We need a frame kit for people who fly long-range FPV and film on the way. It's a bare 7-inch quadcopter frame, sold through hobby dealers to builders who add their own motors, electronics and battery. They crash and then want a spare over the counter, so a broken arm has to come out without lifting out the flight stack, and the boards should be reachable without tools. Neither camera may see a propeller in a level view 100 degrees wide. It lands in grass and sand, so keep the worst off the electronics; it needn't be waterproof. Plan on 5,000 a year at a middle price: cost matters, but it mustn't feel cheap.

The bare kit should stay under 350 g and inside 350 x 350 x 80 mm, so it fits a backpack. Each motor pulls up to 20 N. The battery is a six-cell, 22.2 V, up to 900 g, on two 20 mm straps; the action camera is up to 180 g. The battery plugs into an XT60 fixed to the frame (50 N to push home). We also want a USB-C socket to the flight controller (35 N), Bluetooth-controlled lights underneath taking at most 0.5 A at 5 V, and a rear antenna holder that folds for packing. It has to accept motors with four M3 on a 19 mm circle, 30.5 and 20 mm M3 stacks up to 46 x 44 x 15 mm, video transmitters on 20 or 25.5 mm M2 squares, 19 or 20 mm flight cameras tilting from level to 35 degrees up, two-prong M5 action cameras, an 18 mm GPS, a 12 mm buzzer and a 24 x 13 x 5 mm receiver.

We have a CNC router, mills, lathes, a laser, printers and an assembly room. Outside we can call on moulders, sheet-metal and casting shops, anodisers, rubber and cable makers and a board assembler.

**Design reasoning**

X points forward, Y left and Z up from the floor, with the origin midway between the motor pairs.

**1. What the frame must survive**

Four loads size it: 20 N up at each motor, 9 N of battery on the roof, 50 N down on the XT60 and 35 N down on the USB socket. The arms see the largest bending moment. The two plugs matter because they push on small mouldings and thin plates.

**2. Getting the propellers out of the picture**

A 7-inch propeller has a radius of 88.9 mm. A square layout with motors 200 mm apart brings the discs within 11 mm of the centreline, over the body. Spread to the 350 mm limit, with motors 306 mm apart and the action camera 135.5 mm ahead of centre, it clears the body but leaves only a 96-degree view.

I spread both pairs sideways instead, the front one more. The front motors stand at (100, ±135.5) and the rear ones at (-100, ±123.3), a diagonal of 327 mm.
- From the action camera's pivot at X 117.5, the clear view is 2 x (97.4 - 40.6) = 114 degrees.
- From the flight camera at X 139 it is wider, 134 degrees.
- Front and rear discs miss each other by 200.4 - 177.8 = 22.6 mm.

**3. Arms that leave while the stack stays**

A one-piece base has fewer screws, but one broken arm scraps it. I use four separate arms, clamped between a bottom and a middle plate, each 3 mm thick.

Three screws pass through each root. One of them rises on as a stack stud, and there the root is a fork, 3.3 mm wide, open toward the centreline. Take out the other two screws, slacken the stud, and the arm pulls out sideways. All holes run straight through, so one arm turned over serves both sides and dealers stock two arm types.

The rear arm is the worse case. The plate edge crosses it 119.5 mm from the motor, where it is 14 mm wide and 5 mm thick.
- Stress at the edge: 20 x 119.5 / (14 x 5² / 6) = 41 MPa.
- At the ear screw hole, if the plates gave no earlier support: 20 x 129.8 / (12.6 x 5² / 6) = 49 MPa.
- Force of the arm on the plate edge, with the root's other support at the stack screw: 20 x 169 / 49 = 69 N.

**4. Laminate, and what it costs in stiffness**

Plates and nose strips are phenolic laminate. It is cheap, routes cleanly and insulates, so solder joints and the light bar can lie close to it. I allow it 50 MPa under lasting load.

The arms are carbon laminate, which is about seven times as stiff, but dearer and conductive. In phenolic, at 7 GPa and 6 mm thick, the rear motor would rise 20 x 119.5³ / (3 x 7,000 x 234) = 7 mm at full pull, and that would probably show in footage. In carbon, at 49 GPa and 5 mm, it rises 20 x 119.5³ / (3 x 49,000 x 135) = 1.7 mm, plus what the plates give. I allow carbon 150 MPa, which covers the arms. A sixth millimetre would bring the kit to 359 g, over its limit.

The middle plate keeps the arms off the boards. Where the motor wires lie on the arms they need insulation: four woven sleeves, which aren't in the model yet.

**5. Two bays under one roof**

The middle plate stops behind the stack, so the stack bay is 22 mm high and the rear bay 30 mm. The stack studs end at Z 38, 1 mm under the roof. With a 2.4 mm nut they leave 18 mm for the stack.

The 2 mm top plate stands on four 5 mm aluminium posts and two milled 7075 cheeks. The cheeks also form the nose, hold the flight camera and take the front arms' struts. The video transmitter sits on a finned heat sink whose fins pass through the bottom plate into outside air.

**6. Two cameras, two soft seats**

Silicone pads in the cheeks stand 20 mm apart, with bosses 19 mm apart, so either width is held. An arc slot of 8 mm radius starts plumb below the pivot and runs 40 degrees forward.

The action camera mount is TPU. Its 1.7 mm flanges would creep under the nose screws, so 1.5 mm aluminium spacers take the clamp force.

**7. A tail that takes the plug**

The XT60 stands upright at X -87.2, behind the battery. Two moulded tail halves hold it. Each is pressed on a rear post and pinched between bottom and top plates, so the push goes into the plates and not into small screws alone.

The tail also holds three antenna sockets, a receiver drawer with a snap latch, and the GPS mount. The folding antenna holder locks on six teeth, 0.8 mm high. Friction alone would depend on how hard the builder tightens an M2 screw. Backing it out 2.5 turns gives 1 mm of lift, enough to clear the teeth.

**8. USB and lights**

The USB socket stands on an adapter board under the top plate. The head cover below it carries the push: 35 x 7.7 / 12 = 22.5 N on a rest ahead of the socket, and 12.5 N on two legs to the middle plate. An ESD array guards the data lines, since hands touch this socket.

The adapter board ends at X 71 and its lead plugs at X 70.5, while a 46 mm stack reaches X 68. A board 4 mm longer would run 1 mm into any such stack taller than about 14 mm. Between the lead sockets and the USB socket 17 mm remain for the Bluetooth module.

The light bar is sunk 1.5 mm into the bottom plate, so its covers end at Z 4.4, level with the screw heads.

**9. Side panels without screws**

The nose panels snap into the cheeks. Square barbs would need a thin blade to free them, so the backs of these slope at 45 degrees and catch by 0.44 mm. Bending one hook takes 3 x 2,200 x 0.86 x 0.44 / 9.6³ = 2.8 N. With friction of 0.3, a panel's two hooks let go at 2 x 2.8 x 1.3 / 0.7 = 10 N. The main panels snap onto the posts, with a front tab trapped behind the nose panel. They keep grass and coarse sand off the boards; cooling slots and wire exits stay open.

**10. Making**

- **Laminate:** routed with a 2 mm cutter; inside corners of the through cuts are 1.2 mm radius or more. The top plate's shallow pockets have 0.6 mm corners and need a finer cutter. The carbon arms are cut under dust extraction.
- **Posts:** turned from 6061 and tapped at both ends.
- **Cheeks and heat sink:** milled and anodised.
- **Covers, panels and tail:** injection moulded. 5,000 a year should pay for tools, which the costing has to show; shell walls are 1 to 1.4 mm and drafted. ABS serves for stiff shells, PP for the receiver drawer, GPS mount, antenna holder and light covers, TPU for feet, camera mount and buzzer mount.
- **Camera pads:** moulded silicone.
- **Battery pad:** die-cut self-adhesive rubber.
- **Boards:** FR4, placed and reflowed outside.
- **Bought:** connectors, woven wire sleeves, press nuts, inserts, spacers and screws.

**11. Assembly and service**

1. Fit the heat sink, light bar and light covers to the bottom plate.
2. Press eight nuts into the middle plate; join the plates loosely with the stack screws.
3. Slide in each arm and drive its ear screw; tighten the stack screws and add the posts.
4. Stand the head cover with its board on its pins; slide each cheek onto its peg and screw it down.
5. Fit the buzzer mount and plug in the signal leads.
6. Build the tail as a unit and press it down the rear posts. Its two 12 AWG leads run forward to the speed controller's place.
7. Close the top plate; add camera mount and strips.
8. Snap on main panels, then nose panels; add battery pad, feet and receiver drawer.

For the boards, hook a fingernail into the nose panel's air scoop and pull the panel off. The main panel then unsnaps by hand.

**12. Check against the brief**

- **Size:** met, 298 x 315 x 69 mm; about 310 mm long with the antenna holder folded.
- **Mass under 350 g:** estimated 341 g, of which 300 g are made pieces, 30 g bought pieces and 11 g leads and wire sleeves; to be weighed.
- **100-degree view:** met at the camera pivots, 114 degrees at the worse one; an action camera with its lens off centre is to be tested, since level with the pivot 18 mm is the most that keeps 100 degrees.
- **Motor pull, strength:** met by the arms, 49 MPa against 150; the plates that clamp them are to be tested.
- **Battery and action camera weight:** the roof sees about 9 MPa from the battery's weight at rest; full-throttle pulls and sway of the soft camera mount are to be tested. Two 20 mm straps fit, through openings 24 and 36.8 mm wide.
- **XT60, 50 N:** to be tested. I estimate the bottom plate's lasting limit at about 49 N, though the push is brief. If the plate cracks or stays bent in the test, it must be made thicker or wider between the arms and the rear posts before release.
- **USB, 35 N:** to be tested.
- **Arm swap:** met. Two screws come out, and the 3.3 mm fork slides off its slackened 3 mm stud while the stack stays.
- **Tool-free access:** met. The nose panels pull off at about 10 N and free the main panels, which come off by hand: bending a finger of their stiffer claws aside takes at most 3 x 2,200 x 2.7 x 0.55 / 8.6³ = 15 N. How well the sloped barbs hold in a crash is to be tested.
- **Stack:** 46 x 44 x 15 mm fits as drawn, with only 0.2 mm a side, 3 mm to the adapter board and 2.5 mm to its plugs. Moulding tolerance and play in the stack's holes can use up that 0.2 mm, so the main panels need more room inside before tools are cut. The board's circuit layout still has to be worked out and may crowd the Bluetooth module; the model has only the board's outline and sockets.
- **Camera tilt:** met, 0 to 40 degrees, for cameras whose two side screws stand 8 mm apart.
- **Other fits:** met by the hole patterns (motors 19 mm, stacks 30.5 and 20 mm, video transmitters 20 and 25.5 mm) and seats (3.2 mm prong gaps with a 5.2 mm bore, 20.8 mm for the GPS, 24.9 x 15.3 mm for the receiver, a soft 11.6 mm bore for the buzzer), for a buzzer up to 9.4 mm tall.
- **Folding antenna holder:** met, 60 degrees, with a hex key.
- **Lights:** estimated 0.42 A; the current and the Bluetooth control are to be tested.
- **Grass and sand:** to be tested; the belly clears the floor by only 4.4 mm.
- **Price:** not costed; tools, parts and assembly have to be priced before release.

A weak spot I accept for now is twelve kinds of screw. The panel moulds' shut-offs need the toolmaker's review and stay open until he has settled them. Arm stiffness I don't accept untested: the carbon arms alone let a motor rise 1.7 mm, and how far the phenolic plates that clamp them give has to be measured. The frame should not be released for flight until that is settled.

design.py (build123d, millimetres) builds the pieces and their assembly, and ends with product, the parts list, where each made piece names the folder of its shop programs. Its other words: bodies: what moves as one, the first standing still; joins: how the copies of a body hold; joints: a tree, each at 0 in the pose drawn; after: joints that move first; holds_by: the pair that keeps a setting, or hand, or load; stops: copies that meet at the end of a range; cables: drawn only; order: each copy with the way it comes from, and how far; show: about six seconds of the product at work; comes_out: pulls right out; limbs: a latch, tab or flap that bends as part of its piece; carries: the load of its use; yearly: how many are made in a year; spec: the ratings, loads, sizes and flows of such a product; turn: leaves its place by turning. Part 1 of 2:

FILE: design.py
"""7-inch deadcat FPV quadcopter frame kit. X forward, Y left, Z up; the origin is on the floor between the motor pairs."""
import functools
import math

from build123d import *


# ---------------------------------------------------------------- heights and general sizes
PLATE_T, ARM_T, TOP_T, STRIP_T, PAD_T, BAY = 3, 5, 2, 2, 2, 22
FLANGE_T, SPACER_H, SPACER_D = 1.7, 1.5, 4.5  # the nose screws come up hard on spacers in the camera mount's soft flanges
Z_ARM = 9
Z_BOTTOM, Z_MIDDLE = Z_ARM - PLATE_T, Z_ARM + ARM_T
Z_DECK = Z_MIDDLE + PLATE_T
Z_TOP = Z_DECK + BAY
Z_ROOF = Z_TOP + TOP_T
Z_STRIP = Z_ROOF + SPACER_H
M3_CLEAR, M2_CLEAR, M2_PILOT = 3.2, 2.2, 1.6
ROUTED_R = 1.2  # corners left by the 2 mm burr
DRAFT, WALL, PLAY, SNAP_PLAY, LEAD_IN = 1, 1.3, 0.15, 0.2, 0.3
PINCH = 0.04  # a side, by which rigid mouldings are squeezed in their seats

# ---------------------------------------------------------------- screw places, left side
FRONT_MOTOR, FRONT_ANGLE = (100, 135.5), 75
REAR_MOTOR, REAR_ANGLE = (-100, 123.3), 138
FRONT_EAR, REAR_EAR = (73, 35.7), (-4.2, 35.7)
REAR_POST, MID_POST, CHEEK_REAR, CHEEK_FRONT = (-73.3, 11.5), (9, 13), (93.7, 13), (127.2, 14.2)
STACK_X, STACK, SMALL_STACK = 45, 30.5, 20  # flight stack patterns, 30.5 and 20 square, M3
FRONT_STUD, REAR_STUD = (STACK_X + STACK / 2, STACK / 2), (STACK_X - STACK / 2, STACK / 2)
POST_D, POST_THREAD = 5, 8
NUT_D, NUT_SHANK, NUT_FLANGE, NUT_HOLE, NUT_KNURL = 5, 2.5, 0.6, 4.1, 0.1
SMALL_NUT_D, SMALL_NUT_SHANK, SMALL_NUT_HOLE = 4, 2.8, 3  # M2 press nuts
INSERT_D, INSERT_L, INSERT_BOSS = 3, 3, 6  # M2 heat-set inserts

# ---------------------------------------------------------------- arms and foot pads, about the motor axis
MOTOR_CIRCLE, SHAFT_HOLE = 19, 7  # motor seat: four M3 on a 19 mm circle
ARM_TIP = [(19.8, 3.4), (11.6, 10.1), (5.3, 10.2, 2), (-0.6, 7.7, 2.5), (-5, 10, 2), (-11, 9.7), (-21.5, 5.5, 40)]
PEG_HOLE = [(17.4, 1.3), (14.7, 2.6), (10.7, 0)]
BUTT = 0.05  # the roots butt on each other round a central opening
FORK_W = 3.3  # each root forks round its stack screw, so an arm pulls out sideways once its other two screws are out
FRONT_FORK, REAR_FORK = ([(x - FORK_W / 2, aft), (x - FORK_W / 2, y + FORK_W / 2, M3_CLEAR / 2), (x + FORK_W / 2, y + FORK_W / 2, M3_CLEAR / 2), (x + FORK_W / 2, fore)]
                         for (x, y), aft, fore in ((FRONT_STUD, 9, 5), (REAR_STUD, 5, 9)))
FRONT_ROOT = [(63.5, 26), (61.5, 22.5, 3), (STACK_X + BUTT, 21), (STACK_X + BUTT, 13.5), (55, 13.5), *FRONT_FORK, (66, BUTT), (76, BUTT),
              (81, 9.2), (97.5, 9.2), (99.3, 11), (99.3, 17), (80.2, 38, 16)]
STRUT_WINDOW = [(79.4, 30), (89, 20.8), (85, 14), (76.5, 17)]
REAR_ROOT = [(-15.8, 37.7), (-2.8, 22.2), (2.5, 15.5), (4.5, 8.5), (12, BUTT), (24, BUTT), *REAR_FORK, (35, 13.5), (STACK_X - BUTT, 13.5),
             (STACK_X - BUTT, 21), (24.5, 22.5, 3), (-3.7, 45.7, 20)]
FOOT_RIM = [(21.6, 4), (12.2, 11.9), (4.6, 12), (-2.2, 9.8)]
FOOT_SOLE = [(21, 3.8), (11.4, 11.9), (4.6, 12), (-2.2, 9.8), (-3, 5.2), (-5, 3.6), (-8.5, 3.3)]
FOOT_TAPER, FRONT_TOE, REAR_TOE = 6, 11, -1  # where the sole starts to rise toward the tip
FRONT_HEEL, REAR_HEEL, SOLE_HALF, RIM_BEVEL = -5, -8.5, 8.8, 16  # where the sole ends and its side bevels start; the lean of the rim's top
FOOT_CORES = [(6, 0, 4.6), (0.6, 5.6, 3.6), (12.4, 4.4, 3.2), (-5.4, 0, 3.6)]  # x, y, diameter
FOOT_WELL, FOOT_WEB, FOOT_RELIEF, PEG_WALL = 6.2, 2.5, 4.3, 0.9
GRIP = 0.2  # a side, by which rubber and TPU are squeezed in their seats

# ---------------------------------------------------------------- plates, left halves
REAR_EAR_EDGE = [(-2.8, 22.2), (-15.6, 37.7), (-17.9, 41.2), (-3.7, 45.8), (20.6, 25.7), (63, 25.7)]
BOTTOM_EDGE = [(-78, 15), (-75, 18.3), (-4.5, 18.3, 3), *REAR_EAR_EDGE[1:], (69.7, 48.5), (80, 37), (82, 30), (98, 16.8),
               (136, 16.8), (136, 11.3), (150.5, 11.3), (150.5, 8.9), (147.2, 6.3)]
MIDDLE_EDGE = [(-1, 8), (-2.8, 11), *REAR_EAR_EDGE, (70.3, 51.2, 0.5), (80.8, 38.2), (79.6, 22.5), (88, 20.5), (99, 16.5), (99, 9), (96, 6)]
MIDDLE_WINDOWS = [[(38, 4), (41, 7), (49, 7), (52, 4)], [(70, 3), (74, 8), (84, 8), (88, 3)]]
TOP_EDGE = [(-73.3, 5.4), (-77, 9.6), (-77, 16), (-74.5, 19), (-66.6, 19), (-62.3, 16.9), (-8, 16.9), (-2.8, 18.5), (21.3, 18.5),
            (23.9, 17.5), (54.3, 17.5), (56.9, 18.5), (84, 18.5), (88, 16.8), (98.5, 16.8), (100.6, 14.5)]
RELIEF_DEPTH, RELIEF_R = 0.5, 0.6
BIG_RELIEF = [(25.9, 1.9), (30, 2), (31.3, 3.9), (57.4, 3.9), (51.5, -3.9), (33.5, -3.9)]
SMALL_RELIEF, RELIEF_PITCH, RELIEF_COUNT = [(-32.1, 1.7), (-25.1, 1.7), (-27.1, -1.7), (-34.1, -1.7)], 8.5, 4
CSK_M3, CSK_M2 = 6, 4.5
NOSE_PORT, NOSE_PORT_D = (97.8, 6.6), 3  # holes in the top plate, half covered by the strips
USB_X, USB_W, USB_T, USB_H = CHEEK_REAR[0], 8.94, 3.26, 8.8  # USB Type-C receptacle shell
STRIP_EDGE = [(88.5, 10.6), (88.5, 15.2), (90.8, 16.9), (129, 16.9), (131.2, 15), (131.2, 9.9), (101, 9.9), (101, 6.8), (98.4, 5.9)]
PAD_EDGE = [(-66.6, 3.5), (-66.6, 6.8), (-63.5, 10), (1.5, 10), (3.5, 7.4), (15.7, 7.4), (19.4, 13.8), (76, 13.8), (81.6, 7.1), (68.5, 7.1),
            (60, -6), (68.5, -6), (76.8, -13.8), (23.4, -13.8), (12.3, -6.4), (3.5, -6.4), (1, -10), (-63.5, -10), (-66.6, -6.8),
            (-66.6, -3.5), (-45.6, -3.5), (-40, 3.5)]
PAD_R = 0.5
PAD_WINDOWS = [[(-32, 4.2), (29, 4.2), (30.1, 5.8), (60.4, 5.8), (52.2, -6.1), (33, -6.1), (23.1, 1.1), (2.4, 1.1), (-1, -3.5), (-37.3, -3.5)],
               [(14, -2.6), (19.7, -2.6), (29.9, -10), (24.4, -10)]]

# ---------------------------------------------------------------- nose, as (x, z) seen from the side
CHEEK_IN, CHEEK_OUT, CHEEK_POST_IN, CHEEK_POST_END = 11.5, 17, 10, 97.5
KNEE, BEAK = (149.5, 35), (157, 17)
CHEEK_R, CHEEK_BEVEL, BEAK_BEVEL = 2.2, 1, 1.5
CHEEK_EDGE = [(90.3, Z_DECK, 1.3), (90.3, Z_TOP, 1.3), (101.6, Z_TOP), (103.6, Z_ROOF), (133, Z_ROOF), KNEE, BEAK, (150.5, Z_BOTTOM), (140, Z_BOTTOM),
              (137, Z_ARM), (106, Z_ARM), (100.5, Z_DECK)]
HOOK_X, HOOK_Z, HOOK_REACH, HOOK_W, HOOK_T, BARB = 114, 25, 9, 5.8, 1.1, 0.5  # window for the nose panel's hooks
HOOK_WINDOW = [(HOOK_X + x, HOOK_Z + z) for x, z in ((4.5, HOOK_REACH), (8.5, 0), (4.5, -HOOK_REACH), (-4.5, -HOOK_REACH), (-8.5, 0), (-4.5, HOOK_REACH))]
CAMERA_WINDOW = [(132, 31), (145, 31), (149.5, 19), (146, 13), (132, 13)]
CAMERA_AXIS, CAMERA_SLOT_R, CAMERA_TILT = (139, 26), 8, 40  # 19 and 20 mm flight cameras on M2 side screws
CAMERA_W, SMALL_CAMERA_W, CAMERA_LIP, CAMERA_WEB, CAMERA_PLUG = 20, 19, 1.5, 2.5, 4.5
CHEEK_THREAD = 7.5
PRONG_AXIS, PRONG_BORE = (117.5, 50.8), 5.2  # GoPro mount: 3 mm prong, 3.2 mm gaps, M5; a 12 mm thumb screw clears the strips
MOUNT_HALF, PRONG_T, PRONG_GAP, MOUNT_FLOOR, SLOT_END = 9.5, 3, 3.2, 42.5, 129
MOUNT_EDGE = [(100.9, Z_ROOF), (101, 46.3), (111.3, 53), (113.6, 56.5, 3), (120.5, 56.6, 3), (122.5, 54.8), (128.7, 52.4), (134.8, 47.4), (135.5, Z_STRIP), (135.6, Z_ROOF)]
PRONG_RAMP = [(103, MOUNT_FLOOR), (111.3, 53)]  # the back of the middle prong
MOUNT_KEEL = [(101.5, 9), (130, 9)]
MOUNT_CORE, MOUNT_CORE_H = [(130.8, 7.5), (133.4, 7.5)], 5.5
M5_NUT_AF, M5_NUT_DEPTH = 8.1, 3.5  # pocket for the lock nut

# ---------------------------------------------------------------- head cover and adapter board
SHELF_Z, SHELF_T, GRILLE_TOP, GRILLE_FOOT = 27, 1.4, 103, 108.5
SHELF_EDGE = [(82, 13.2), (89.8, 13.2), (89.8, 9.7), (98.6, 9.7), (98.6, 11.3), (111.5, 11.3)]
GRILLE_SLOTS, GRILLE_PITCH, GRILLE_GAP, GRILLE_Z = 6, 3.1, 1.6, 22
HEAD_PEG_X, HEAD_PEG_D, HEAD_PEG_HOLE, HEAD_PEG_END, HEAD_PIN, HEAD_PIN_D = 101, 2.35, 2.5, 14.5, (109.8, 7), 2
BOARD_T, Z_BOARD, BOARD_SCREW, BOARD_REST_X, HEAD_LEG_D, HEAD_LEG_BORE = 1, 31.5, (86, 9.8), 98, 5.8, 3.3
BOARD_EDGE = [(71, 13), (89.5, 13), (89.5, 9.5), (99.5, 9.5)]  # clears a stack 46 mm long
LEAD_SOCKET, LIGHT_SOCKET = (73.4, -7), (73.4, 1.5)
SUR_PITCH, SUR_D, SUR_H, SUR_OUT = 0.8, 3.3, 1.75, 1.2  # JST SUR 0.8 mm sockets and plugs

# ---------------------------------------------------------------- light bar, heat sink and buzzer mount
BAR_FROM, BAR_TO, BAR_W, BAR_T, BAR_R, BAR_SUNK, BAR_SOCKET_X = -13, 129.5, 9, 0.8, 2, 1.5, -9.4
Z_BAR = Z_BOTTOM + BAR_SUNK  # the bar is let into the bottom plate, and its covers lie no lower than the screw heads
BAR_WINDOW = [(-4.8, 3.2), (-18, 3.2)]  # for its socket and lead
COVER_FROM, COVER_SEAM, COVER_TO, COVER_HALF, COVER_Z, COVER_WALL, COVER_TAPER = -20, 92, 141, 6.2, 4.4, 1, 8
BAR_HOOKS, FRONT_HOOKS, CLIP_W, CLIP_SLIT, CLIP_BARB = (0, 86), (102,), 4.6, 1.2, 0.4
CLIP_Z = Z_ARM + SNAP_PLAY
BAR_RESTS, FRONT_RESTS = (-9, 12, 44, 76), (96, 122)
COVER_SCREW_X = 133.6
SINK_X, SINK_L, SINK_W, SINK_T, SINK_SCREW, HEAD_SUNK = -43, 44, 31, 2, 18.6, 0.2
FIN_L, FIN_T, FIN_H, FIN_PITCH, FINS = 29, 1.2, 4.5, 4.4, 4
VTX_PATTERNS = (20, 25.5)  # video transmitter, M2
BUZZER_D, BUZZER_H, BUZZER_WALL, BUZZER_PORT, BRIDGE_H, BRIDGE_W, BRIDGE_END = 12, 7, 1.3, 7, 3, 7.6, 15

# ---------------------------------------------------------------- side panels: plans as (x, y), sides as (x, z)
PANEL_IN, LEDGE_Z, SILL_Y = 16.2, 38.85, 25
PANEL_PLAN = [(-90, 18.2), (-82.5, 19.5), (-58, 20.4), (-52, 18.9), (-48.7, 18.9), (-46.6, 20.2), (-21.7, 20.2), (-19, 18.7), (-11.8, 20.5),
              (-2, 21.2), (6, 23.5), (79.3, 23.5), (88, 21.7)]
WIRE_EXITS, WIRE_EXIT_W, WIRE_EXIT_H = (71, 14), 11, 4  # notches for three 18 AWG motor wires each
PANEL_SIDE = [(-84, Z_ARM), (-90, 13), (-90, 32), (-77, LEDGE_Z), (-65.5, LEDGE_Z), (-63, Z_ROOF), (82, Z_ROOF), (88, 37), (88, Z_DECK),
              (-9, Z_DECK), (-13, Z_ARM)]
SILL = [(20, 22), (12, 27), (17, 33.5), (78, 33.5), (78, 27), (62, 22)]
REAR_STRAP = [(-47.7, 15), (-47.5, 16.9), (-46.2, 18.9), (-22.1, 18.9), (-20.6, 16.9), (-20.4, 15)]
FRONT_STRAP = [(21, 16.5), (21, 19.8), (18, 22.2), (61.3, 22.2), (57.8, 19.8), (57.8, 16.5)]
STACK_NOTCH = [(5, 15), (7, 22.2), (78, 22.2), (80, 15)]  # clears a 46 x 44 mm speed controller and its motor wires
BAFFLE_Z, BAFFLE_FROM, BAFFLE_TO, BAFFLE_IN, LEDGE_X = 35, 16, 63, 17.3, 72
STACK_NUT_ROOM = 7.4  # scallops in the baffle clear the ISO 4032 M3 nuts on the stack studs
# Each main panel snaps onto two posts from the side, and a tab at its front end lies behind the nose panel
CLAW_Z, CLAW_H, CLAW_T, CLAW_BARB, CLAW_REACH, CLAW_ROOTS = 23, 6.5, 1.7, 0.55, 3.2, (22.8, 19)
TAB_FROM, TAB_TO, TAB_Z, TAB_H = 87, 90, 24, 8
GILL, GILL_PITCH, GILLS = [(-44.5, 16), (-42.3, 16), (-37.3, 31), (-39.5, 31)], 4.6, 4
NOSE_PLAN = [(88.2, 21.7), (91.3, 21.2), (99.5, 19.7), (102.2, 21.8), (126.8, 21.8), (135.5, 20.9)]
NOSE_SIDE = [(88.2, Z_DECK + 0.1), (88.2, 37), (98, 40.5), (101.5, 44), (128.3, 44), (134, 38), (135.5, 25), (135.3, 9), (131, 4.5),
             (106, 4.5), (101, 12), (101, Z_DECK + 0.1)]
NOSE_FRONT = [(10, 0), (15, 0), (22.2, 10), (22.2, 50), (10, 50)]  # (y, z): the chamfered lower edge
SCOOP = [(128, 7), (137, 7), (137, 23.5), (128, 23.5)]
NOSE_RECESS, NOSE_RECESS_DEPTH = [(101.5, 16.5), (105, 20.2), (121, 20.2), (124, 16.5)], 0.4
NOSE_NOTCH = [(91, 16.5), (91.5, 18.2), (97, 18.2), (97.5, 16.5)]

# ---------------------------------------------------------------- tail
SEAM, SEAT_WALL, SEAT_Z, SEAT_TOP, SEAT_FRONT, SEAT_BACK, SEAT_NECK = 0.1, 1.4, 9.2, 45.5, -68.6, -104, 10.5
SEAT_PLAN = [(-110, SEAT_NECK), (-101.4, SEAT_NECK), (-101.2, 12.8), (-94, 13), (-92, 15), (-90, 16), (-55, 16)]
# sections: y, then x of the front slope's foot, which follows the top plate's notch, of its top, and of the crease in the rear slope
SEAT_ROWS = [(SEAM, -73.7, -80, -103.4), (5, -73.7, -80, -102.2), (9.3, -77.4, -80, -101.2), (11.5, -77.4, -80, -101.2), (17, -77.4, -82.5, -101.2)]
SEAT_RIDGE, SEAT_SLOPE = -93, 30
SEAT_REAR = [(-107.3, 35), (-107.3, 30.3), (SEAT_BACK, 27), (SEAT_BACK, SEAT_Z)]
# Each seat is pressed onto its post by two bosses with six-sided bores, and is pinched between the plates
POST_BOSS_R, POST_BOSSES, LAND_FROM, LAND_IN, LAND_OUT = 4.4, ((SEAT_Z, 18), (31, LEDGE_Z)), -77.6, 7.5, 15.8
SEAT_PINS, SEAT_PIN_D, SEAT_PIN_L, SEAT_PIN_BOSS = [(-90, 23), (-71, 12.2)], 1.6, 2.5, 3.6  # across the seam
ANTENNA_X, ANTENNA_RAKE, MIDDLE_ANTENNA, OUTER_ANTENNA, ANTENNA_D = -97.9, 12, (0, 0), (1, 8.2), 5.6
# below its mouth each socket grips a 5 mm sheathed stem, and a floor stops it; the U.FL plug passes
ANTENNA_DEPTH, ANTENNA_FLOOR, ANTENNA_BLOCK, DRILL_POINT = 9, 1.6, (-3.8, 4.5), 118
ANTENNA_STEPS = [(ANTENNA_D, 1.5), (4.9, ANTENNA_DEPTH), (3.4, ANTENNA_DEPTH + ANTENNA_FLOOR + 0.5)]  # diameter, depth
GPS_PORT = (5, 22, 26.6)  # half width, sill and lintel of the way for the GPS lead with its 6-way JST SH plug
XT_X, XT_FLANGE_T, XT_SCREW_Y, XT_PITCH, XT_PIN, XT_PROUD, XT_LENGTH, XT_CUP = -87.2, 2.2, 10.2, 7.2, 3.5, 2.7, 16, 4.5  # XT60E-M
XT_FLANGE = [(5.1, 8.4), (3.3, 10.9), (3.3, 13.7), (-3.3, 13.7), (-3.3, 10.9), (-5.1, 8.4)]
XT_BODY = [(4, -8), (4, 5.2), (1.6, 8), (-1.6, 8), (-4, 5.2), (-4, -8)]
XT_SCREW_Z, XT_BOSS_Z = SEAT_TOP - 1.3, 36
SEAT_FLANK, FLANK_Y = [(-101, 18), (-101, 38), (-94, 42), (-87, 42), (-87, 18)], 14.5
PIVOT = (-104.6, 32)
EAR_OUT, EAR_FRONT, EAR_TOP = 14.4, -101.6, 39.5
GPS_EDGE = [(-126.8, 10.5), (-125.3, 12), (-122.4, 12), (-121.8, 13.2), (SEAT_BACK - 0.1, 13.2)]
GPS_W, GPS_Z, GPS_FLOOR, GPS_RIM, GPS_BACK = 20.8, 20.7, 23.5, 27.5, -125.6  # an 18 mm square GPS drops straight in, and a tie holds it
GPS_STEPS = [([(-120, -7.2), (-120, 7.2), (-100, 7.2), (-100, -7.2)], 0.8), ([(-120, -7.2), (-120, 0), (-111, 0), (-111, -7.2)], 1.6)]
GPS_TIES = [((-118.8, 9.2), 4, 2.2), ((-118.8, -9.2), 4, 2.2), ((-112, 9), 3, 1.8)]  # two slots for that tie, one for the lead's
MAST_RISE, MAST_L, MAST_T, MAST_TAIL, MAST_Y, MAST_OUT, HUB_D = 58, 38, 3.2, 7, 21, 21.6, 6
TAB_RISE, TAB_BLEND, EYE_AT, EYE_D, EYE_OUT = 10, 2, 11, 5.2, 4.2
MAST_PLAN = [(-100.4, MAST_Y), (-100.5, MAST_OUT), (-110, MAST_OUT), (-113.4, 25.2), (-124, 24.6), (-135.5, MAST_Y + EYE_OUT), (-135.5, MAST_Y - EYE_OUT), (-124, 16.3),
             (-111.4, 16.7), (-109.3, EAR_OUT + 0.3), (-100.6, EAR_OUT + 0.3)]
STOP_FROM, STOP_TO, STOP_T, STOP_IN, STOP_ROOT, HORN_X = 4.2, 8, 2.7, 12, 16.5, -106.4  # stop lug of the antenna arm
# Teeth on the GPS mount's ear lock the arm's hub, raised or folded; the screw is backed out to fold it
TEETH, TOOTH_H, TOOTH_IN, TOOTH_OUT, TOOTH_FLANK, M2_PITCH, UNLOCK_TURNS, OUT_TURNS = 6, 0.8, 1.5, 2.8, 5, 0.4, 2.5, 13
MAST_FOLD, MAST_LIFT = 360 / TEETH, UNLOCK_TURNS * M2_PITCH
BOX_Z, BOX_H, BOX_L, BOX_HALF, BOX_WALL, BOX_FACE, BOX_TRAVEL = 10.9, 9.2, 26, 8.85, 1.1, 10, 28  # takes a receiver of 24 x 13 x 5
KEY_Y, KEY_H = 7, 1.8  # rails in the upper corners let the box in one way up only
TONGUE_ROOT, TONGUE_TIP, TONGUE_W, TONGUE_T, TONGUE_SLIT, TONGUE_LIP, PULL_H = -80.5, -112.5, 12, 2.5, 1, 3.8, 2.2
LATCH_X, LATCH_W, LATCH_H, LATCH_LIFT, BOX_PLAY = -101.3, 5, 1.6, 5, 0.3


# ---------------------------------------------------------------- sketch helpers
def side(y):
    """The upright plane at y; a sketch on it reads (x, z), and its normal points to -Y."""
    return Plane.XZ.offset(-y)


def level(z):
    return Plane.XY.offset(z)


def both_sides(half):
    """Closes a half outline about the X axis."""
    return [*half, *[(x, -y, *r) for x, y, *r in reversed(half) if y]]


def pairs(*places):
    return [(x, hand * y) for x, y in places for hand in (1, -1)]


def square(x, pitch):
    return pairs((x - pitch / 2, pitch / 2), (x + pitch / 2, pitch / 2))


def span(u0, u1, v0, v1):
    return [(u0, v0), (u1, v0), (u1, v1), (u0, v1)]


def polar(start, length, angle):
    return start[0] + length * math.cos(math.radians(angle)), start[1] + length * math.sin(math.radians(angle))


def inset(points, by):
    """The outline with every side moved inward."""
    corners = [Vector(*p[:2]) for p in points]
    ways = [(b - a).normalized() for a, b in zip(corners, corners[1:] + corners[:1])]
    turn = math.copysign(1, sum(a.cross(b).Z for a, b in zip(corners, corners[1:] + corners[:1])))
    normals = [Vector(-way.Y, way.X) * turn for way in ways]
    moved = [c + (m + n) * (by / (1 + m.dot(n))) for c, m, n in zip(corners, normals[-1:] + normals, normals)]
    return [(q.X, q.Y, *p[2:]) for q, p in zip(moved, points)]


def outline(points, plane=Plane.XY, r=0):
    """A closed sketch. Its corners are rounded to r, or to a point's third number."""
    with BuildSketch(plane) as sketch:
        Polygon(*[p[:2] for p in points], align=None)
        for x, y, *own in points:
            if radius := own[0] if own else r:
                fillet(sketch.vertices().sort_by_distance((x, y, 0))[0], radius)
    return sketch.sketch


def slope(depth, draft=DRAFT):
    return abs(depth) * math.tan(math.radians(draft))


def drafted(points, plane, depth, angle=DRAFT, r=0):
    """A prism from the plane whose sides lean in by the angle; a negative angle makes it widen."""
    with BuildPart() as part:
        extrude(outline(points, plane, r), depth)
        sides = [face for face in part.faces() if abs(face.normal_at().dot(plane.z_dir)) < 0.5]
        draft(sides, plane, math.copysign(1, depth) * angle)
    return part.part


def discs(places, d, plane=Plane.XY):
    with BuildSketch(plane) as sketch:
        with Locations(*places):
            Circle(d / 2)
    return sketch.sketch


def slots(places, length, width, plane=Plane.XY, rotation=0):
    with BuildSketch(plane) as sketch:
        with Locations(*places):
            SlotOverall(length, width, rotation)
    return sketch.sketch


def hexagon(across, plane, at=(0, 0)):
    with BuildSketch(plane) as sketch:
        with Locations(at):
            RegularPolygon(across / 2, 6, major_radius=False)
    return sketch.sketch


def cone(at, d, plane, depth, draft=DRAFT):
    """The two ends of a drafted boss or hole."""
    return [discs([at], d, plane), discs([at], d - 2 * slope(depth, draft), plane.offset(depth))]


def pin(at, d, plane, depth):
    """A round pin from the plane, with a lead-in at its tip."""
    with BuildPart() as part:
        extrude(discs([at], d, plane), depth)
        chamfer(part.edges().filter_by(GeomType.CIRCLE).sort_by(Axis(plane.origin, plane.z_dir * depth))[-1], LEAD_IN)
    return part.part


def mouth(at, d, plane, way):
    """The two ends of the lead-in at a hole's mouth."""
    return cone(at, d + 2 * LEAD_IN, plane, way * 2 * LEAD_IN, 45)


def wall_plan(points, wall=0):
    """The plan of a side shell, from the centre plane out to its face, or to the inside of its wall."""
    (x0, y0), (x1, y1) = points[0], points[-1]
    lead, tail = [(p[0] + way * 5, p[1] + way * 5 * (q[1] - p[1]) / (q[0] - p[0])) for p, q, way in ((points[0], points[1], -1), (points[-1], points[-2], 1))]
    return outline(inset([(x0 - 5, -5), lead, *points[1:-1], tail, (x1 + 5, -5)], wall))


# ---------------------------------------------------------------- laminate pieces
def on_arm(points, motor, angle):
    """Points of the frame, seen from a motor axis with X along the arm."""
    turned = [Vector(x - motor[0], y - motor[1]).rotate(Axis.Z, -angle) for x, y, *_ in points]
    return [(q.X, q.Y, *p[2:]) for q, p in zip(turned, points)]


MOTOR_HOLES = [polar((0, 0), MOTOR_CIRCLE / 2, 45 + 90 * k) for k in range(4)]


def arm(root, screws, windows, motor, angle):
    with BuildPart() as part:
        edge = [*ARM_TIP, *on_arm(root, motor, angle), *both_sides(ARM_TIP)[len(ARM_TIP):]]
        extrude(outline(edge, r=ROUTED_R), ARM_T)
        for window in [both_sides(PEG_HOLE), *[on_arm(w, motor, angle) for w in windows]]:
            extrude(outline(window, r=ROUTED_R), ARM_T, mode=Mode.SUBTRACT)
        Hole(SHAFT_HOLE / 2)
        with Locations(*MOTOR_HOLES, *on_arm(screws, motor, angle)):
            Hole(M3_CLEAR / 2)
    return part.part


def make_front_arm():
    return arm(FRONT_ROOT, [FRONT_EAR, CHEEK_REAR], [STRUT_WINDOW], FRONT_MOTOR, FRONT_ANGLE)


def make_rear_arm():
    return arm(REAR_ROOT, [REAR_EAR, MID_POST], [], REAR_MOTOR, REAR_ANGLE)


NUT_PLACES = pairs(FRONT_EAR, REAR_EAR, FRONT_STUD, REAR_STUD)
SINK_SCREWS = [(SINK_X - SINK_SCREW, 0), (SINK_X + SINK_SCREW, 0)]
SLOT_W = 2 * ROUTED_R
BAR_EDGE = span(BAR_FROM, BAR_TO, -BAR_W / 2, BAR_W / 2)


def bar_channel():
    return outline(inset(BAR_EDGE, -SNAP_PLAY), r=BAR_R + SNAP_PLAY)


def make_bottom_plate():
    with BuildPart() as part:
        extrude(outline(both_sides(BOTTOM_EDGE), r=ROUTED_R), PLATE_T)
        with Locations(*NUT_PLACES, *pairs(REAR_POST, MID_POST, CHEEK_REAR, CHEEK_FRONT), *square(STACK_X, SMALL_STACK)):
            Hole(M3_CLEAR / 2)
        with Locations(*[p for pitch in VTX_PATTERNS for p in square(SINK_X, pitch)], *pairs(HEAD_PIN)):
            Hole(M2_CLEAR / 2)
        with Locations(*SINK_SCREWS, (COVER_SCREW_X, 0)):
            Hole(SMALL_NUT_HOLE / 2)
        extrude(bar_channel(), BAR_SUNK, mode=Mode.SUBTRACT)
        extrude(outline(both_sides(BAR_WINDOW), r=ROUTED_R), PLATE_T, mode=Mode.SUBTRACT)
        # window for the heat sink's fins and slots for the light covers' hooks
        half = ((FINS - 1) * FIN_PITCH + FIN_T) / 2 + 0.5
        extrude(outline(span(SINK_X - FIN_L / 2 - 0.7, SINK_X + FIN_L / 2 + 0.7, -half, half), r=ROUTED_R), PLATE_T, mode=Mode.SUBTRACT)
        hooks = pairs(*[(x, COVER_HALF + 0.1 - SLOT_W / 2) for x in BAR_HOOKS + FRONT_HOOKS])
        extrude(slots(hooks, CLIP_W + SLOT_W, SLOT_W), PLATE_T, mode=Mode.SUBTRACT)
    return part.part


def make_middle_plate():
    with BuildPart() as part:
        extrude(outline(both_sides(MIDDLE_EDGE), r=ROUTED_R), PLATE_T)
        for window in MIDDLE_WINDOWS:
            extrude(outline(both_sides(window), r=ROUTED_R), PLATE_T, mode=Mode.SUBTRACT)
        with Locations(*NUT_PLACES):
            Hole(NUT_HOLE / 2)
        with Locations(*pairs(MID_POST, CHEEK_REAR), *square(STACK_X, SMALL_STACK)):
            Hole(M3_CLEAR / 2)
        with Locations((MID_POST[0], 0)):
            Hole(BUZZER_PORT / 2)  # lets the buzzer's sound out
    return part.part


def make_top_plate():
    with BuildPart() as part:
        extrude(outline(both_sides(TOP_EDGE), r=ROUTED_R), TOP_T)
        with Locations(*[(x, y, TOP_T) for x, y in pairs(REAR_POST, MID_POST)]):
            CounterSinkHole(M3_CLEAR / 2, CSK_M3 / 2, counter_sink_angle=90)
        with Locations(*pairs(CHEEK_REAR)):
            Hole(M3_CLEAR / 2)
        with Locations(*pairs(NOSE_PORT)):
            Hole(NOSE_PORT_D / 2)
        extrude(slots([(USB_X, 0)], USB_W + 0.5, USB_T + 0.5, rotation=90), TOP_T, mode=Mode.SUBTRACT)
        for relief in [BIG_RELIEF, *[[(x + k * RELIEF_PITCH, y) for x, y in SMALL_RELIEF] for k in range(RELIEF_COUNT)]]:
            extrude(outline(relief, level(TOP_T), RELIEF_R), -RELIEF_DEPTH, mode=Mode.SUBTRACT)
    return part.part


def make_strip():
    with BuildPart() as part:
        extrude(outline(STRIP_EDGE, r=ROUTED_R), STRIP_T)
        with Locations(CHEEK_REAR, CHEEK_FRONT):
            Hole(M3_CLEAR / 2)
    return part.part


def make_battery_pad():
    with BuildPart() as part:
        extrude(outline(PAD_EDGE, r=PAD_R), PAD_T)
        for window in PAD_WINDOWS:
            extrude(outline(window, r=PAD_R), PAD_T, mode=Mode.SUBTRACT)
    return part.part


# ---------------------------------------------------------------- aluminium pieces
def post(length):
    with BuildPart() as part:
        extrude(discs([(0, 0)], POST_D), length)
        chamfer(part.edges().filter_by(GeomType.CIRCLE), LEAD_IN)
        Hole(1.25)
        for z, way in ((0, 1), (length, -1)):
            loft(mouth((0, 0), 3, level(z), way), ruled=True, mode=Mode.SUBTRACT)
        extrude(discs([(0, 0)], 3), POST_THREAD, mode=Mode.SUBTRACT)  # M3
        extrude(discs([(0, 0)], 3, level(length)), -POST_THREAD, mode=Mode.SUBTRACT)  # M3
    return part.part


def make_short_post():
    return post(Z_TOP - Z_DECK)


def make_long_post():
    return post(Z_TOP - Z_ARM)


# the cheek's M3 holes: place, mouth height, direction
CHEEK_TAPS = [(CHEEK_REAR, Z_TOP, -1), (CHEEK_REAR, Z_DECK, 1), (CHEEK_FRONT, Z_ROOF, -1), (CHEEK_FRONT, Z_ARM, 1)]
CHEEK_DRILL = CHEEK_THREAD + 1.5


@functools.cache
def make_left_cheek():
    with BuildPart() as part:
        extrude(outline(CHEEK_EDGE, side(CHEEK_OUT), CHEEK_R), CHEEK_OUT - CHEEK_POST_IN)
        chamfer(part.faces().sort_by(Axis.Y)[-1].edges(), CHEEK_BEVEL)
        # the inner face is set back ahead of the post
        extrude(outline(span(CHEEK_POST_END, 160, 0, 45), side(CHEEK_IN)), 2, mode=Mode.SUBTRACT)
        along = Vector(BEAK[0] - KNEE[0], 0, BEAK[1] - KNEE[1]).normalized()
        across = Plane((KNEE[0], CHEEK_IN, KNEE[1]), x_dir=(0, 1, 0), z_dir=along)
        extrude(outline([(BEAK_BEVEL + 1, 1), (-1, -BEAK_BEVEL - 1), (-1, 1)], across), 25, both=True, mode=Mode.SUBTRACT)
        for window in (HOOK_WINDOW, CAMERA_WINDOW):
            extrude(outline(window, side(CHEEK_OUT), CHEEK_R), CHEEK_OUT, mode=Mode.SUBTRACT)
        extrude(discs([(HEAD_PEG_X, SHELF_Z)], HEAD_PEG_HOLE, side(CHEEK_OUT)), CHEEK_OUT, mode=Mode.SUBTRACT)
        for at, z, way in CHEEK_TAPS:
            extrude(discs([at], 3, level(z)), way * CHEEK_THREAD, mode=Mode.SUBTRACT)
            extrude(discs([at], 2.5, level(z)), way * CHEEK_DRILL, mode=Mode.SUBTRACT)
            loft(mouth(at, 3, level(z), way), ruled=True, mode=Mode.SUBTRACT)
    return part.part


def make_right_cheek():
    return mirror(make_left_cheek(), Plane.XZ)


def make_heat_sink():
    with BuildPart() as part:
        extrude(outline(span(-SINK_L / 2, SINK_L / 2, -SINK_W / 2, SINK_W / 2), r=3), SINK_T)
        with BuildSketch():
            with GridLocations(0, FIN_PITCH, 1, FINS):
                Rectangle(FIN_L, FIN_T)
        extrude(amount=-FIN_H)
        with Locations(*[p for pitch in VTX_PATTERNS for p in square(0, pitch)]):
            Hole(M2_CLEAR / 2)
        with Locations((-SINK_SCREW, 0, SINK_T), (SINK_SCREW, 0, SINK_T)):
            CounterSinkHole(M2_CLEAR / 2, CSK_M2 / 2 + HEAD_SUNK, counter_sink_angle=90)
    return part.part


# ---------------------------------------------------------------- foot pads
def foot_pad(toe, heel):
    with BuildPart() as part:
        add(drafted(both_sides([p for p in FOOT_SOLE if p[0] >= heel]), level(Z_ARM), -Z_ARM, FOOT_TAPER))
        for hand in (1, -1):
            extrude(outline([(hand * (SOLE_HALF + y), z) for y, z in ((0, 0), (4, 0), (4, 4))], Plane.YZ), 25, both=True, mode=Mode.SUBTRACT)
        tip = FOOT_SOLE[0][0]
        extrude(outline([(toe, 0), (tip, Z_ARM - 1.5), (tip + 1, Z_ARM - 1.5), (tip + 1, -1), (toe, -1)], side(0)), 15, both=True, mode=Mode.SUBTRACT)
        # the rim that wraps the arm's tip
        add(drafted(both_sides(FOOT_RIM), level(Z_ARM), ARM_T) & drafted(inset(both_sides(FOOT_RIM), -1), level(Z_ARM), ARM_T, RIM_BEVEL))
        seat = inset(both_sides([*[p[:2] for p in ARM_TIP[:3]], (-0.6, 7.9), ARM_TIP[4][:2]]), -0.05)
        add(drafted(seat, level(Z_ARM), ARM_T + 1, -DRAFT), mode=Mode.SUBTRACT)
        # the hollow peg grips in the arm
        with BuildPart() as peg:
            add(drafted(inset(both_sides(PEG_HOLE), -GRIP), level(Z_ARM), ARM_T, 0.6, ROUTED_R))
            chamfer(peg.faces().sort_by(Axis.Z)[-1].edges(), LEAD_IN + 0.1)
        add(drafted(inset(both_sides(PEG_HOLE), PEG_WALL - GRIP), level(Z_MIDDLE), -ARM_T - 1, r=0.4), mode=Mode.SUBTRACT)
        loft(cone((0, 0), FOOT_RELIEF, level(Z_ARM), FOOT_WEB - Z_ARM), ruled=True, mode=Mode.SUBTRACT)
        # wells for the two outer motor screws, and coring
        for at in pairs(MOTOR_HOLES[0]):
            loft(cone(at, FOOT_WELL, level(0), Z_ARM - FOOT_WEB), ruled=True, mode=Mode.SUBTRACT)
            extrude(discs([at], M3_CLEAR), Z_ARM, mode=Mode.SUBTRACT)
        for x, y, d in (core for core in FOOT_CORES if core[0] > heel):
            under = max(0, (x + d / 2 - toe) / (tip - toe)) * (Z_ARM - 1.5) + 1.8
            for at in {(x, y), (x, -y)}:
                loft(cone(at, d, level(Z_ARM), under - Z_ARM), ruled=True, mode=Mode.SUBTRACT)
    return part.part


def make_front_foot():
    return foot_pad(FRONT_TOE, FRONT_HEEL)


def make_rear_foot():
    return foot_pad(REAR_TOE, REAR_HEEL)


# ---------------------------------------------------------------- nose mouldings
@functools.cache
def make_left_camera_pad():
    inner, plug = CAMERA_W / 2, inset(CAMERA_WINDOW, -GRIP)
    with BuildPart() as part:
        extrude(outline(inset(CAMERA_WINDOW, -CAMERA_LIP), side(CHEEK_IN), CHEEK_R + CAMERA_LIP), CHEEK_IN - inner)
        extrude(outline(plug, side(CHEEK_IN), CHEEK_R + GRIP), -CAMERA_PLUG)
        chamfer(part.faces().sort_by(Axis.Y)[-1].edges(), 2 * LEAD_IN)
        extrude(outline(inset(plug, CAMERA_LIP), side(inner + CAMERA_WEB), 1), -CAMERA_PLUG, mode=Mode.SUBTRACT)
        extrude(discs([CAMERA_AXIS], 5, side(inner)), inner - SMALL_CAMERA_W / 2)
        with BuildSketch(side(CHEEK_OUT)):
            with Locations(CAMERA_AXIS):
                Circle(M2_CLEAR / 2)
            with BuildLine(mode=Mode.PRIVATE):
                swing = CenterArc(CAMERA_AXIS, CAMERA_SLOT_R, -90, CAMERA_TILT)  # the lower screw is plumb under the pivot when the camera is level
            SlotArc(swing, M2_CLEAR)
        extrude(amount=CHEEK_OUT, mode=Mode.SUBTRACT)
    return part.part


def make_right_camera_pad():
    return mirror(make_left_camera_pad(), Plane.XZ)


def make_camera_mount():
    with BuildPart() as part:
        extrude(outline(MOUNT_EDGE, side(0)), MOUNT_HALF + 1, both=True)
        add(drafted(span(95, 140, -MOUNT_HALF, MOUNT_HALF), level(Z_ROOF), 16), mode=Mode.INTERSECT)
        extrude(outline(both_sides(MOUNT_KEEL), level(Z_ROOF)), -1.2)
        add(drafted(both_sides(MOUNT_CORE), level(Z_ROOF), MOUNT_CORE_H, r=0.6), mode=Mode.SUBTRACT)
        for hand in (1, -1):
            # flanges under the strips
            flange = [(x, hand * min(y, 9) if y < 10 and x > 100 else hand * y) for x, y in STRIP_EDGE]
            extrude(outline(flange, level(Z_ROOF), 0.8), FLANGE_T)
            gap = span(95, SLOT_END, hand * (PRONG_T / 2 + 0.1), hand * (PRONG_T / 2 + PRONG_GAP - 0.05))
            add(drafted([(max(x, 100.85), y) for x, y in gap], level(MOUNT_FLOOR), 16, -0.6), mode=Mode.SUBTRACT)
        extrude(outline([(100.8, MOUNT_FLOOR), *PRONG_RAMP, (100.8, 56)], side(0)), PRONG_T / 2 + 1, both=True, mode=Mode.SUBTRACT)
        extrude(discs([PRONG_AXIS], PRONG_BORE, side(0)), MOUNT_HALF, both=True, mode=Mode.SUBTRACT)
        extrude(hexagon(M5_NUT_AF, side(MOUNT_HALF), PRONG_AXIS), M5_NUT_DEPTH, mode=Mode.SUBTRACT)
        with Locations(*pairs(CHEEK_REAR, CHEEK_FRONT)):
            Hole((SPACER_D - GRIP) / 2)
    return part.part


GRILLE_LEAN = (GRILLE_FOOT - GRILLE_TOP) / (SHELF_Z + SHELF_T - Z_ARM)
GRILLE_TOE = GRILLE_FOOT - GRILLE_LEAN * SHELF_T


@functools.cache
def head_cover_room():
    """What lies under the head cover, with the slots of its grille."""
    with BuildPart() as part:
        knee = GRILLE_TOP + (GRILLE_LEAN - 1) * SHELF_T
        extrude(outline([(60, SHELF_Z), (knee, SHELF_Z), (GRILLE_FOOT - SHELF_T, Z_ARM), (60, Z_ARM)], side(0)), 30, both=True)
        for k in range(GRILLE_SLOTS):
            y = (k - (GRILLE_SLOTS - 1) / 2) * GRILLE_PITCH
            add(drafted(span(100, GRILLE_TOE, y - GRILLE_GAP / 2, y + GRILLE_GAP / 2), level(Z_ARM), GRILLE_Z - Z_ARM, 0.6))
    return part.part


def make_head_cover():
    top, end = SHELF_Z + SHELF_T, SHELF_EDGE[-1][0] + 1
    with BuildPart() as part:
        extrude(outline([(80, Z_ARM), (80, top), (GRILLE_TOP, top), (GRILLE_TOE, Z_ARM + SHELF_T), (end, Z_ARM + SHELF_T), (end, Z_ARM)], side(0)), 15, both=True)
        add(drafted(both_sides(SHELF_EDGE), level(Z_ARM), top - Z_ARM, 0.6), mode=Mode.INTERSECT)
        add(head_cover_room(), mode=Mode.SUBTRACT)
        # a cross bar whose ends stand in the cheeks, and two pins into the bottom plate
        for hand in (1, -1):
            add(pin((HEAD_PEG_X, SHELF_Z), HEAD_PEG_D, side(0), hand * HEAD_PEG_END))
        for at in pairs(HEAD_PIN):
            add(pin(at, HEAD_PIN_D, level(Z_ARM), -2.5))
        # bosses and a rest for the adapter board; the legs take the USB plug's push down to the middle plate
        for at in pairs(BOARD_SCREW):
            loft(cone(at, INSERT_BOSS, level(top), Z_BOARD - top), ruled=True)
            loft(cone(at, HEAD_LEG_D, level(SHELF_Z), Z_DECK - SHELF_Z), ruled=True)
            loft(cone(at, HEAD_LEG_BORE, level(Z_DECK), SHELF_Z - Z_DECK, 0.6), ruled=True, mode=Mode.SUBTRACT)
        add(drafted(span(BOARD_REST_X - 0.6, BOARD_REST_X + 0.6, -4, 4), level(top), Z_BOARD - top))
        extrude(discs(pairs(BOARD_SCREW), INSERT_D, level(Z_BOARD)), SHELF_Z - Z_BOARD, mode=Mode.SUBTRACT)
    return part.part


# ---------------------------------------------------------------- side panels
def panel_body(wall):
    """The main panel as a solid, or the inside of its wall."""
    face = PANEL_PLAN[-2][1]
    with BuildPart() as part:
        add(drafted(inset(PANEL_SIDE, wall), side(PANEL_IN), PANEL_IN - SILL_Y))
        extrude(wall_plan(PANEL_PLAN, wall), Z_ROOF + 1, mode=Mode.INTERSECT)
        add(drafted(inset(SILL, wall / 2), side(face - wall), face - SILL_Y, 50))
    return part.part


@functools.cache
def panel_room():
    """The hollow of the main panel, with the rebate for the top plate and the notches for the strap and the stack."""
    with BuildPart() as part:
        add(panel_body(WALL))
        add(drafted(span(LEDGE_X - 4, LEDGE_X + 4, LEDGE_Z - 1.4, Z_ROOF + 1), side(SILL_Y), SILL_Y - PANEL_IN), mode=Mode.SUBTRACT)
        rebate = [(x, y) for x, y, *_ in inset(both_sides(TOP_EDGE), -PLAY) if y > 0 and -70 < x < 90]
        extrude(outline([(rebate[0][0] - 0.5, 15), *rebate, (rebate[-1][0] + 0.5, 15)], level(LEDGE_Z + 0.05)), 3)
        extrude(outline(REAR_STRAP, level(LEDGE_Z)), 3)
        extrude(outline(STACK_NOTCH, level(Z_DECK - 0.5)), 3)
    return part.part

@functools.cache
def make_left_main_panel():
    inner = PANEL_PLAN[-2][1] - WALL
    with BuildPart() as part:
        add(panel_body(0))
        add(panel_room(), mode=Mode.SUBTRACT)
        extrude(outline(FRONT_STRAP, level(LEDGE_Z)), 3, mode=Mode.SUBTRACT)
        # a baffle under the strap opening
        add(rib([(BAFFLE_FROM, inner + 0.2), (BAFFLE_FROM + 1, BAFFLE_IN), (BAFFLE_TO - 1, BAFFLE_IN), (BAFFLE_TO, inner + 0.2)], BAFFLE_Z, WALL))
        extrude(discs([FRONT_STUD, REAR_STUD], STACK_NUT_ROOM, level(BAFFLE_Z)), WALL, mode=Mode.SUBTRACT)
        for at, root in zip((MID_POST, REAR_POST), CLAW_ROOTS):
            add(claw(at, root))
        extrude(outline(span(TAB_FROM, TAB_TO, TAB_Z, TAB_Z + TAB_H), side(PANEL_IN)), -WALL)
        for x in WIRE_EXITS:
            notch = [(x + way * (WIRE_EXIT_W / 2 - up), Z_DECK + up * WIRE_EXIT_H) for way, up in ((1, 0), (1, 1), (-1, 1), (-1, 0))]
            extrude(outline(notch, side(inner - 1)), -WALL - 1.2, mode=Mode.SUBTRACT)
        for k in range(GILLS):
            add(drafted([(x + k * GILL_PITCH, z) for x, z in GILL], side(21), 3, 3), mode=Mode.SUBTRACT)
    return part.part


def rib(plan, z, thick):
    """A flat rib of that plan that stands inward from a side wall, thinning as it goes."""
    root, tip = max(p[1] for p in plan), min(p[1] for p in plan) - 0.5
    lean = slope(root - tip, 0.6)
    with BuildPart() as part:
        extrude(outline(plan, level(z)), thick)
        extrude(outline([(root, z), (root, z + thick), (tip, z + thick - lean), (tip, z + lean)], Plane.YZ), 150, both=True, mode=Mode.INTERSECT)
    return part.part


def claw(at, root):
    """Two fingers that snap round a post and draw it against the stop between them."""
    (x, y), gap = at, POST_D / 2 - CLAW_BARB
    lean = slope(root - y, 0.6)
    with BuildPart() as part:
        for way in (1, -1):
            finger = [(gap - lean, root), (gap, y - 1.9), (gap + 0.8, y - CLAW_REACH), (gap + CLAW_T, y - CLAW_REACH), (gap + CLAW_T + lean, root)]
            add(rib([(x + way * u, v) for u, v in finger], CLAW_Z, CLAW_H))
        add(rib([(x - 0.5 - lean, root), (x - 0.5, y), (x + 0.5, y), (x + 0.5 + lean, root)], CLAW_Z, CLAW_H))
        extrude(discs([at], POST_D, level(CLAW_Z)), CLAW_H, mode=Mode.SUBTRACT)
    return part.part


def make_right_main_panel():
    return mirror(make_left_main_panel(), Plane.XZ)


def nose_body(wall):
    """The nose panel as a solid, or the inside of its wall with the air scoop."""
    with BuildPart() as part:
        add(drafted(inset(NOSE_SIDE, wall), side(CHEEK_OUT), -6))
        if wall:
            add(drafted(SCOOP, side(CHEEK_OUT), -6))
        extrude(wall_plan(NOSE_PLAN, wall), 50, mode=Mode.INTERSECT)
        extrude(outline(inset(NOSE_FRONT, wall), Plane.YZ), 150, mode=Mode.INTERSECT)
    return part.part


@functools.cache
def nose_room():
    top = max(z for _, z in NOSE_SIDE)
    with BuildPart() as part:
        add(nose_body(WALL + 0.1))
        extrude(outline(NOSE_RECESS, level(top - NOSE_RECESS_DEPTH)), 1)
        extrude(outline(NOSE_NOTCH, level(35)), 6)
        extrude(outline(span(TAB_FROM, TAB_TO, TAB_Z - 0.5, TAB_Z + TAB_H + 0.5), side(CHEEK_OUT)), CHEEK_OUT - PANEL_IN - WALL)
    return part.part


def hook_section(y, half, low, high, way):
    """A section of a snap hook; low and high count outward from the edge of the cheek's window."""
    edge = HOOK_Z + way * HOOK_REACH
    return outline(span(HOOK_X - half, HOOK_X + half, edge + way * low, edge + way * high), side(y))


def hook_windows():
    """The openings in the nose panel behind its barbs, whose backs slope so that a pull frees them."""
    with BuildPart() as part:
        for way in (1, -1):
            loft([hook_section(CHEEK_IN - SNAP_PLAY - BARB - 0.15, HOOK_W / 2 + 0.2, BARB + 0.1, 1.2, way),
                  hook_section(CHEEK_IN - SNAP_PLAY, HOOK_W / 2 + 0.2, -0.05, 1.2, way), hook_section(23, HOOK_W / 2 + 0.45, -0.2, 1.45, way)], ruled=True)
    return part.part


@functools.cache
def make_left_nose_panel():
    with BuildPart() as part:
        add(nose_body(0))
        add(nose_room(), mode=Mode.SUBTRACT)
        for way in (1, -1):  # snap hooks
            loft([hook_section(21, HOOK_W / 2 + 0.15, -HOOK_T - 0.45, BARB + 0.15, way), hook_section(CHEEK_IN - 0.6, HOOK_W / 2, -HOOK_T - 0.05, BARB, way),
                  hook_section(CHEEK_IN - 1.8, HOOK_W / 2 - 0.05, -HOOK_T, -0.2, way)], ruled=True)
        add(hook_windows(), mode=Mode.SUBTRACT)
    return part.part


def make_right_nose_panel():
    return mirror(make_left_nose_panel(), Plane.XZ)


# ---------------------------------------------------------------- tail
def on_slope(x):
    """The point of the tail's rear slope at x."""
    return x, SEAT_TOP - slope(SEAT_RIDGE - x, SEAT_SLOPE)


ANTENNA_PLANE = Plane((ANTENNA_X, 0, on_slope(ANTENNA_X)[1]), x_dir=Vector(1, 0, 0).rotate(Axis.Y, -ANTENNA_RAKE), z_dir=Vector(0, 0, 1).rotate(Axis.Y, -ANTENNA_RAKE))
EAR_FACE = [(EAR_FRONT - slope(EAR_TOP - GPS_Z, 0.6), EAR_TOP), (EAR_FRONT, GPS_Z)]


def seat_body(wall):
    """The left tail seat as a solid, or the inside of its wall, open to the front and for the receiver box."""
    front = SEAT_FRONT + 3 * wall
    with BuildPart() as part:
        loft([outline(inset([(front, SEAT_Z), (front, LEDGE_Z), (foot, LEDGE_Z), (brow, SEAT_TOP), on_slope(SEAT_RIDGE), on_slope(crease), *SEAT_REAR],
                            wall + slope(y - SEAM, 0.6)), side(y)) for y, foot, brow, crease in SEAT_ROWS], ruled=True)
        if wall:
            add(drafted(span(SEAT_BACK - 1, SEAT_BACK + 4, SEAT_Z + wall, BOX_Z + BOX_H + BOX_PLAY), side(SEAM), -12, 0.6))
        extrude(wall_plan(SEAT_PLAN, wall), 50, mode=Mode.INTERSECT)
        neck = SEAT_PLAN[2][1] - 0.3
        add(drafted(inset(SEAT_FLANK, 1.6 * wall), side(neck - wall), neck - FLANK_Y, 30))
    return part.part


@functools.cache
def seat_room():
    """The hollow of the left tail seat, between its ribs and bosses."""
    ceiling, (x, y), (port_half, port_sill, port_top) = BOX_Z + BOX_H + BOX_PLAY, REAR_POST, GPS_PORT
    block = [ANTENNA_PLANE.from_local_coords((u, 0, w)) for u, w in span(*ANTENNA_BLOCK, -ANTENNA_DEPTH - ANTENNA_FLOOR, 3)]
    with BuildPart() as part:
        add(seat_body(SEAT_WALL))
        for shape, reach in ((span(ANTENNA_X, -77, SEAT_TOP - XT_FLANGE_T - WALL, 47), SEAM),  # floor under the socket's flange
                             (span(XT_X - 2.1, XT_X + 2.1, XT_BOSS_Z, 44), 8.3),  # boss for the socket's screw
                             ([(p.X, p.Z) for p in block], SEAM),  # sleeves of the antenna sockets
                             (span(SEAT_BACK - 2, -80, ceiling, ceiling + 1.2), SEAM),  # ceiling of the receiver box
                             (span(SEAT_BACK - 2, -80.5, ceiling - KEY_H, ceiling + 0.5), KEY_Y),  # its rail
                             (span(SEAT_BACK - 2, -80, 13.5, 14.7), SEAT_NECK - SEAT_WALL),  # its side guide
                             *[(span(u - SEAT_PIN_BOSS / 2, u + SEAT_PIN_BOSS / 2, v - SEAT_PIN_BOSS / 2, v + SEAT_PIN_BOSS / 2), SEAM) for u, v in SEAT_PINS]):
            add(drafted(shape, side(reach), reach - 17, -0.6), mode=Mode.SUBTRACT)
        for low, high in POST_BOSSES:
            plan = [(x - POST_BOSS_R - 0.2, 17), (x - POST_BOSS_R, y - POST_BOSS_R, 4), (SEAT_FRONT + 5, y - POST_BOSS_R), (SEAT_FRONT + 5, 17)]
            add(rib(plan, low, high - low), mode=Mode.SUBTRACT)
        loft(cone(PIVOT, INSERT_BOSS + 0.4, side(SEAT_NECK), INSERT_L + 1), ruled=True, mode=Mode.SUBTRACT)
        # openings for the box's barb, the GPS lead and the main panel's claw
        extrude(outline(span(LATCH_X - BOX_PLAY, LATCH_X + 4.5, SEAM, LATCH_W / 2 + 0.5), level(SEAT_Z - 0.5)), 3)
        add(drafted(span(SEAT_BACK - 0.5, SEAT_BACK + 2, port_sill, port_top), side(SEAM), SEAM - port_half))
        add(drafted(span(x - POST_BOSS_R - 0.6, SEAT_FRONT + 1, CLAW_Z - 1, CLAW_Z + CLAW_H + 1), side(y), -5))
    return part.part


def socket_pocket():
    """What is sunk into the tail seat for the XT60 and its screw."""
    floor = SEAT_TOP - XT_FLANGE_T
    with BuildPart() as part:
        extrude(outline([(XT_X + x, y) for x, y in inset(xt_flange(), -0.1)], level(floor)), 25)
        extrude(outline(span(XT_X - 4.15, XT_X + 4.15, -8.15, 8.15), level(floor)), -WALL - 0.5)
        extrude(discs([(XT_X, XT_SCREW_Y)], M2_PILOT, level(floor)), XT_BOSS_Z - floor - 0.5)
    return part.part


def post_bores():
    """The lower bore for the post, with its lead-in, and the upper one."""
    (_, low), (high, _) = POST_BOSSES
    across = POST_D - 2 * PINCH
    with BuildPart() as lower:
        extrude(hexagon(across, level(Z_ARM), REAR_POST), low + 0.5 - Z_ARM)
        loft([hexagon(across + 1.2, level(Z_ARM), REAR_POST), hexagon(across, level(Z_ARM + 1), REAR_POST)], ruled=True)
    with BuildPart() as upper:
        extrude(hexagon(across, level(Z_ROOF), REAR_POST), high - 0.5 - Z_ROOF)
    return lower.part, upper.part


def antenna_socket(at):
    """A raked, stepped bore; each step has a drill point's slope."""
    with BuildPart() as part:
        for d, depth in ANTENNA_STEPS:
            extrude(discs([at], d, ANTENNA_PLANE.offset(-depth)), 25)
        for d, depth in ANTENNA_STEPS[:-1]:
            loft(cone(at, d, ANTENNA_PLANE.offset(-depth), -0.6, DRILL_POINT / 2), ruled=True)
    return part.part


@functools.cache
def tail_seat(pinned):
    """A tail seat on the left side before its outer antenna socket is drilled, with the pins across the seam or with their holes."""
    land = span(LAND_FROM, SEAT_FRONT - 0.2, LAND_IN, LAND_OUT)
    with BuildPart() as part:
        add(seat_body(0))
        add(seat_room(), mode=Mode.SUBTRACT)
        # lands for the two plates, and a buttress that bears the GPS mount's ear above and below its screw
        extrude(outline(land, level(Z_ARM)), 0.6)
        extrude(outline(land, level(Z_TOP + PINCH)), -0.6)
        add(drafted([*EAR_FACE, (EAR_FRONT + 1, GPS_Z), (EAR_FRONT + 1, EAR_TOP)], side(SEAT_NECK), -2.2, 0.6))
        for hole in (socket_pocket(), *post_bores(), antenna_socket(MIDDLE_ANTENNA)):
            add(hole, mode=Mode.SUBTRACT)
        extrude(discs([PIVOT], INSERT_D, side(SEAT_NECK)), INSERT_L + 1, mode=Mode.SUBTRACT)
        for at in SEAT_PINS:
            if pinned:
                add(pin(at, SEAT_PIN_D, side(SEAM), SEAT_PIN_L))
            else:
                extrude(discs([at], SEAT_PIN_D + 0.1, side(SEAM)), -SEAT_PIN_L - 0.5, mode=Mode.SUBTRACT)
    return part.part


def drilled_seat(pinned):
    with BuildPart() as part:
        add(tail_seat(pinned))
        add(antenna_socket(OUTER_ANTENNA), mode=Mode.SUBTRACT)
    return part.part


def make_left_tail_seat():
    return drilled_seat(pinned=True)


def make_right_tail_seat():
    return mirror(drilled_seat(pinned=False), Plane.XZ)


def teeth(inner, outer, play=0):
    """The teeth round the antenna arm's pivot, or with play the gaps that take them."""
    half = lambda r: slope(r, 90 / TEETH) + slope(TOOTH_H / 2, TOOTH_FLANK) + play
    corners = [(inner, -half(inner)), (outer, -half(outer)), (outer, half(outer)), (inner, half(inner))]
    return [drafted([polar(polar(PIVOT, r, k * MAST_FOLD), s, k * MAST_FOLD + 90) for r, s in corners], side(EAR_OUT - 0.1), -TOOTH_H - 0.1 - 3 * play, TOOTH_FLANK)
            for k in range(TEETH)]
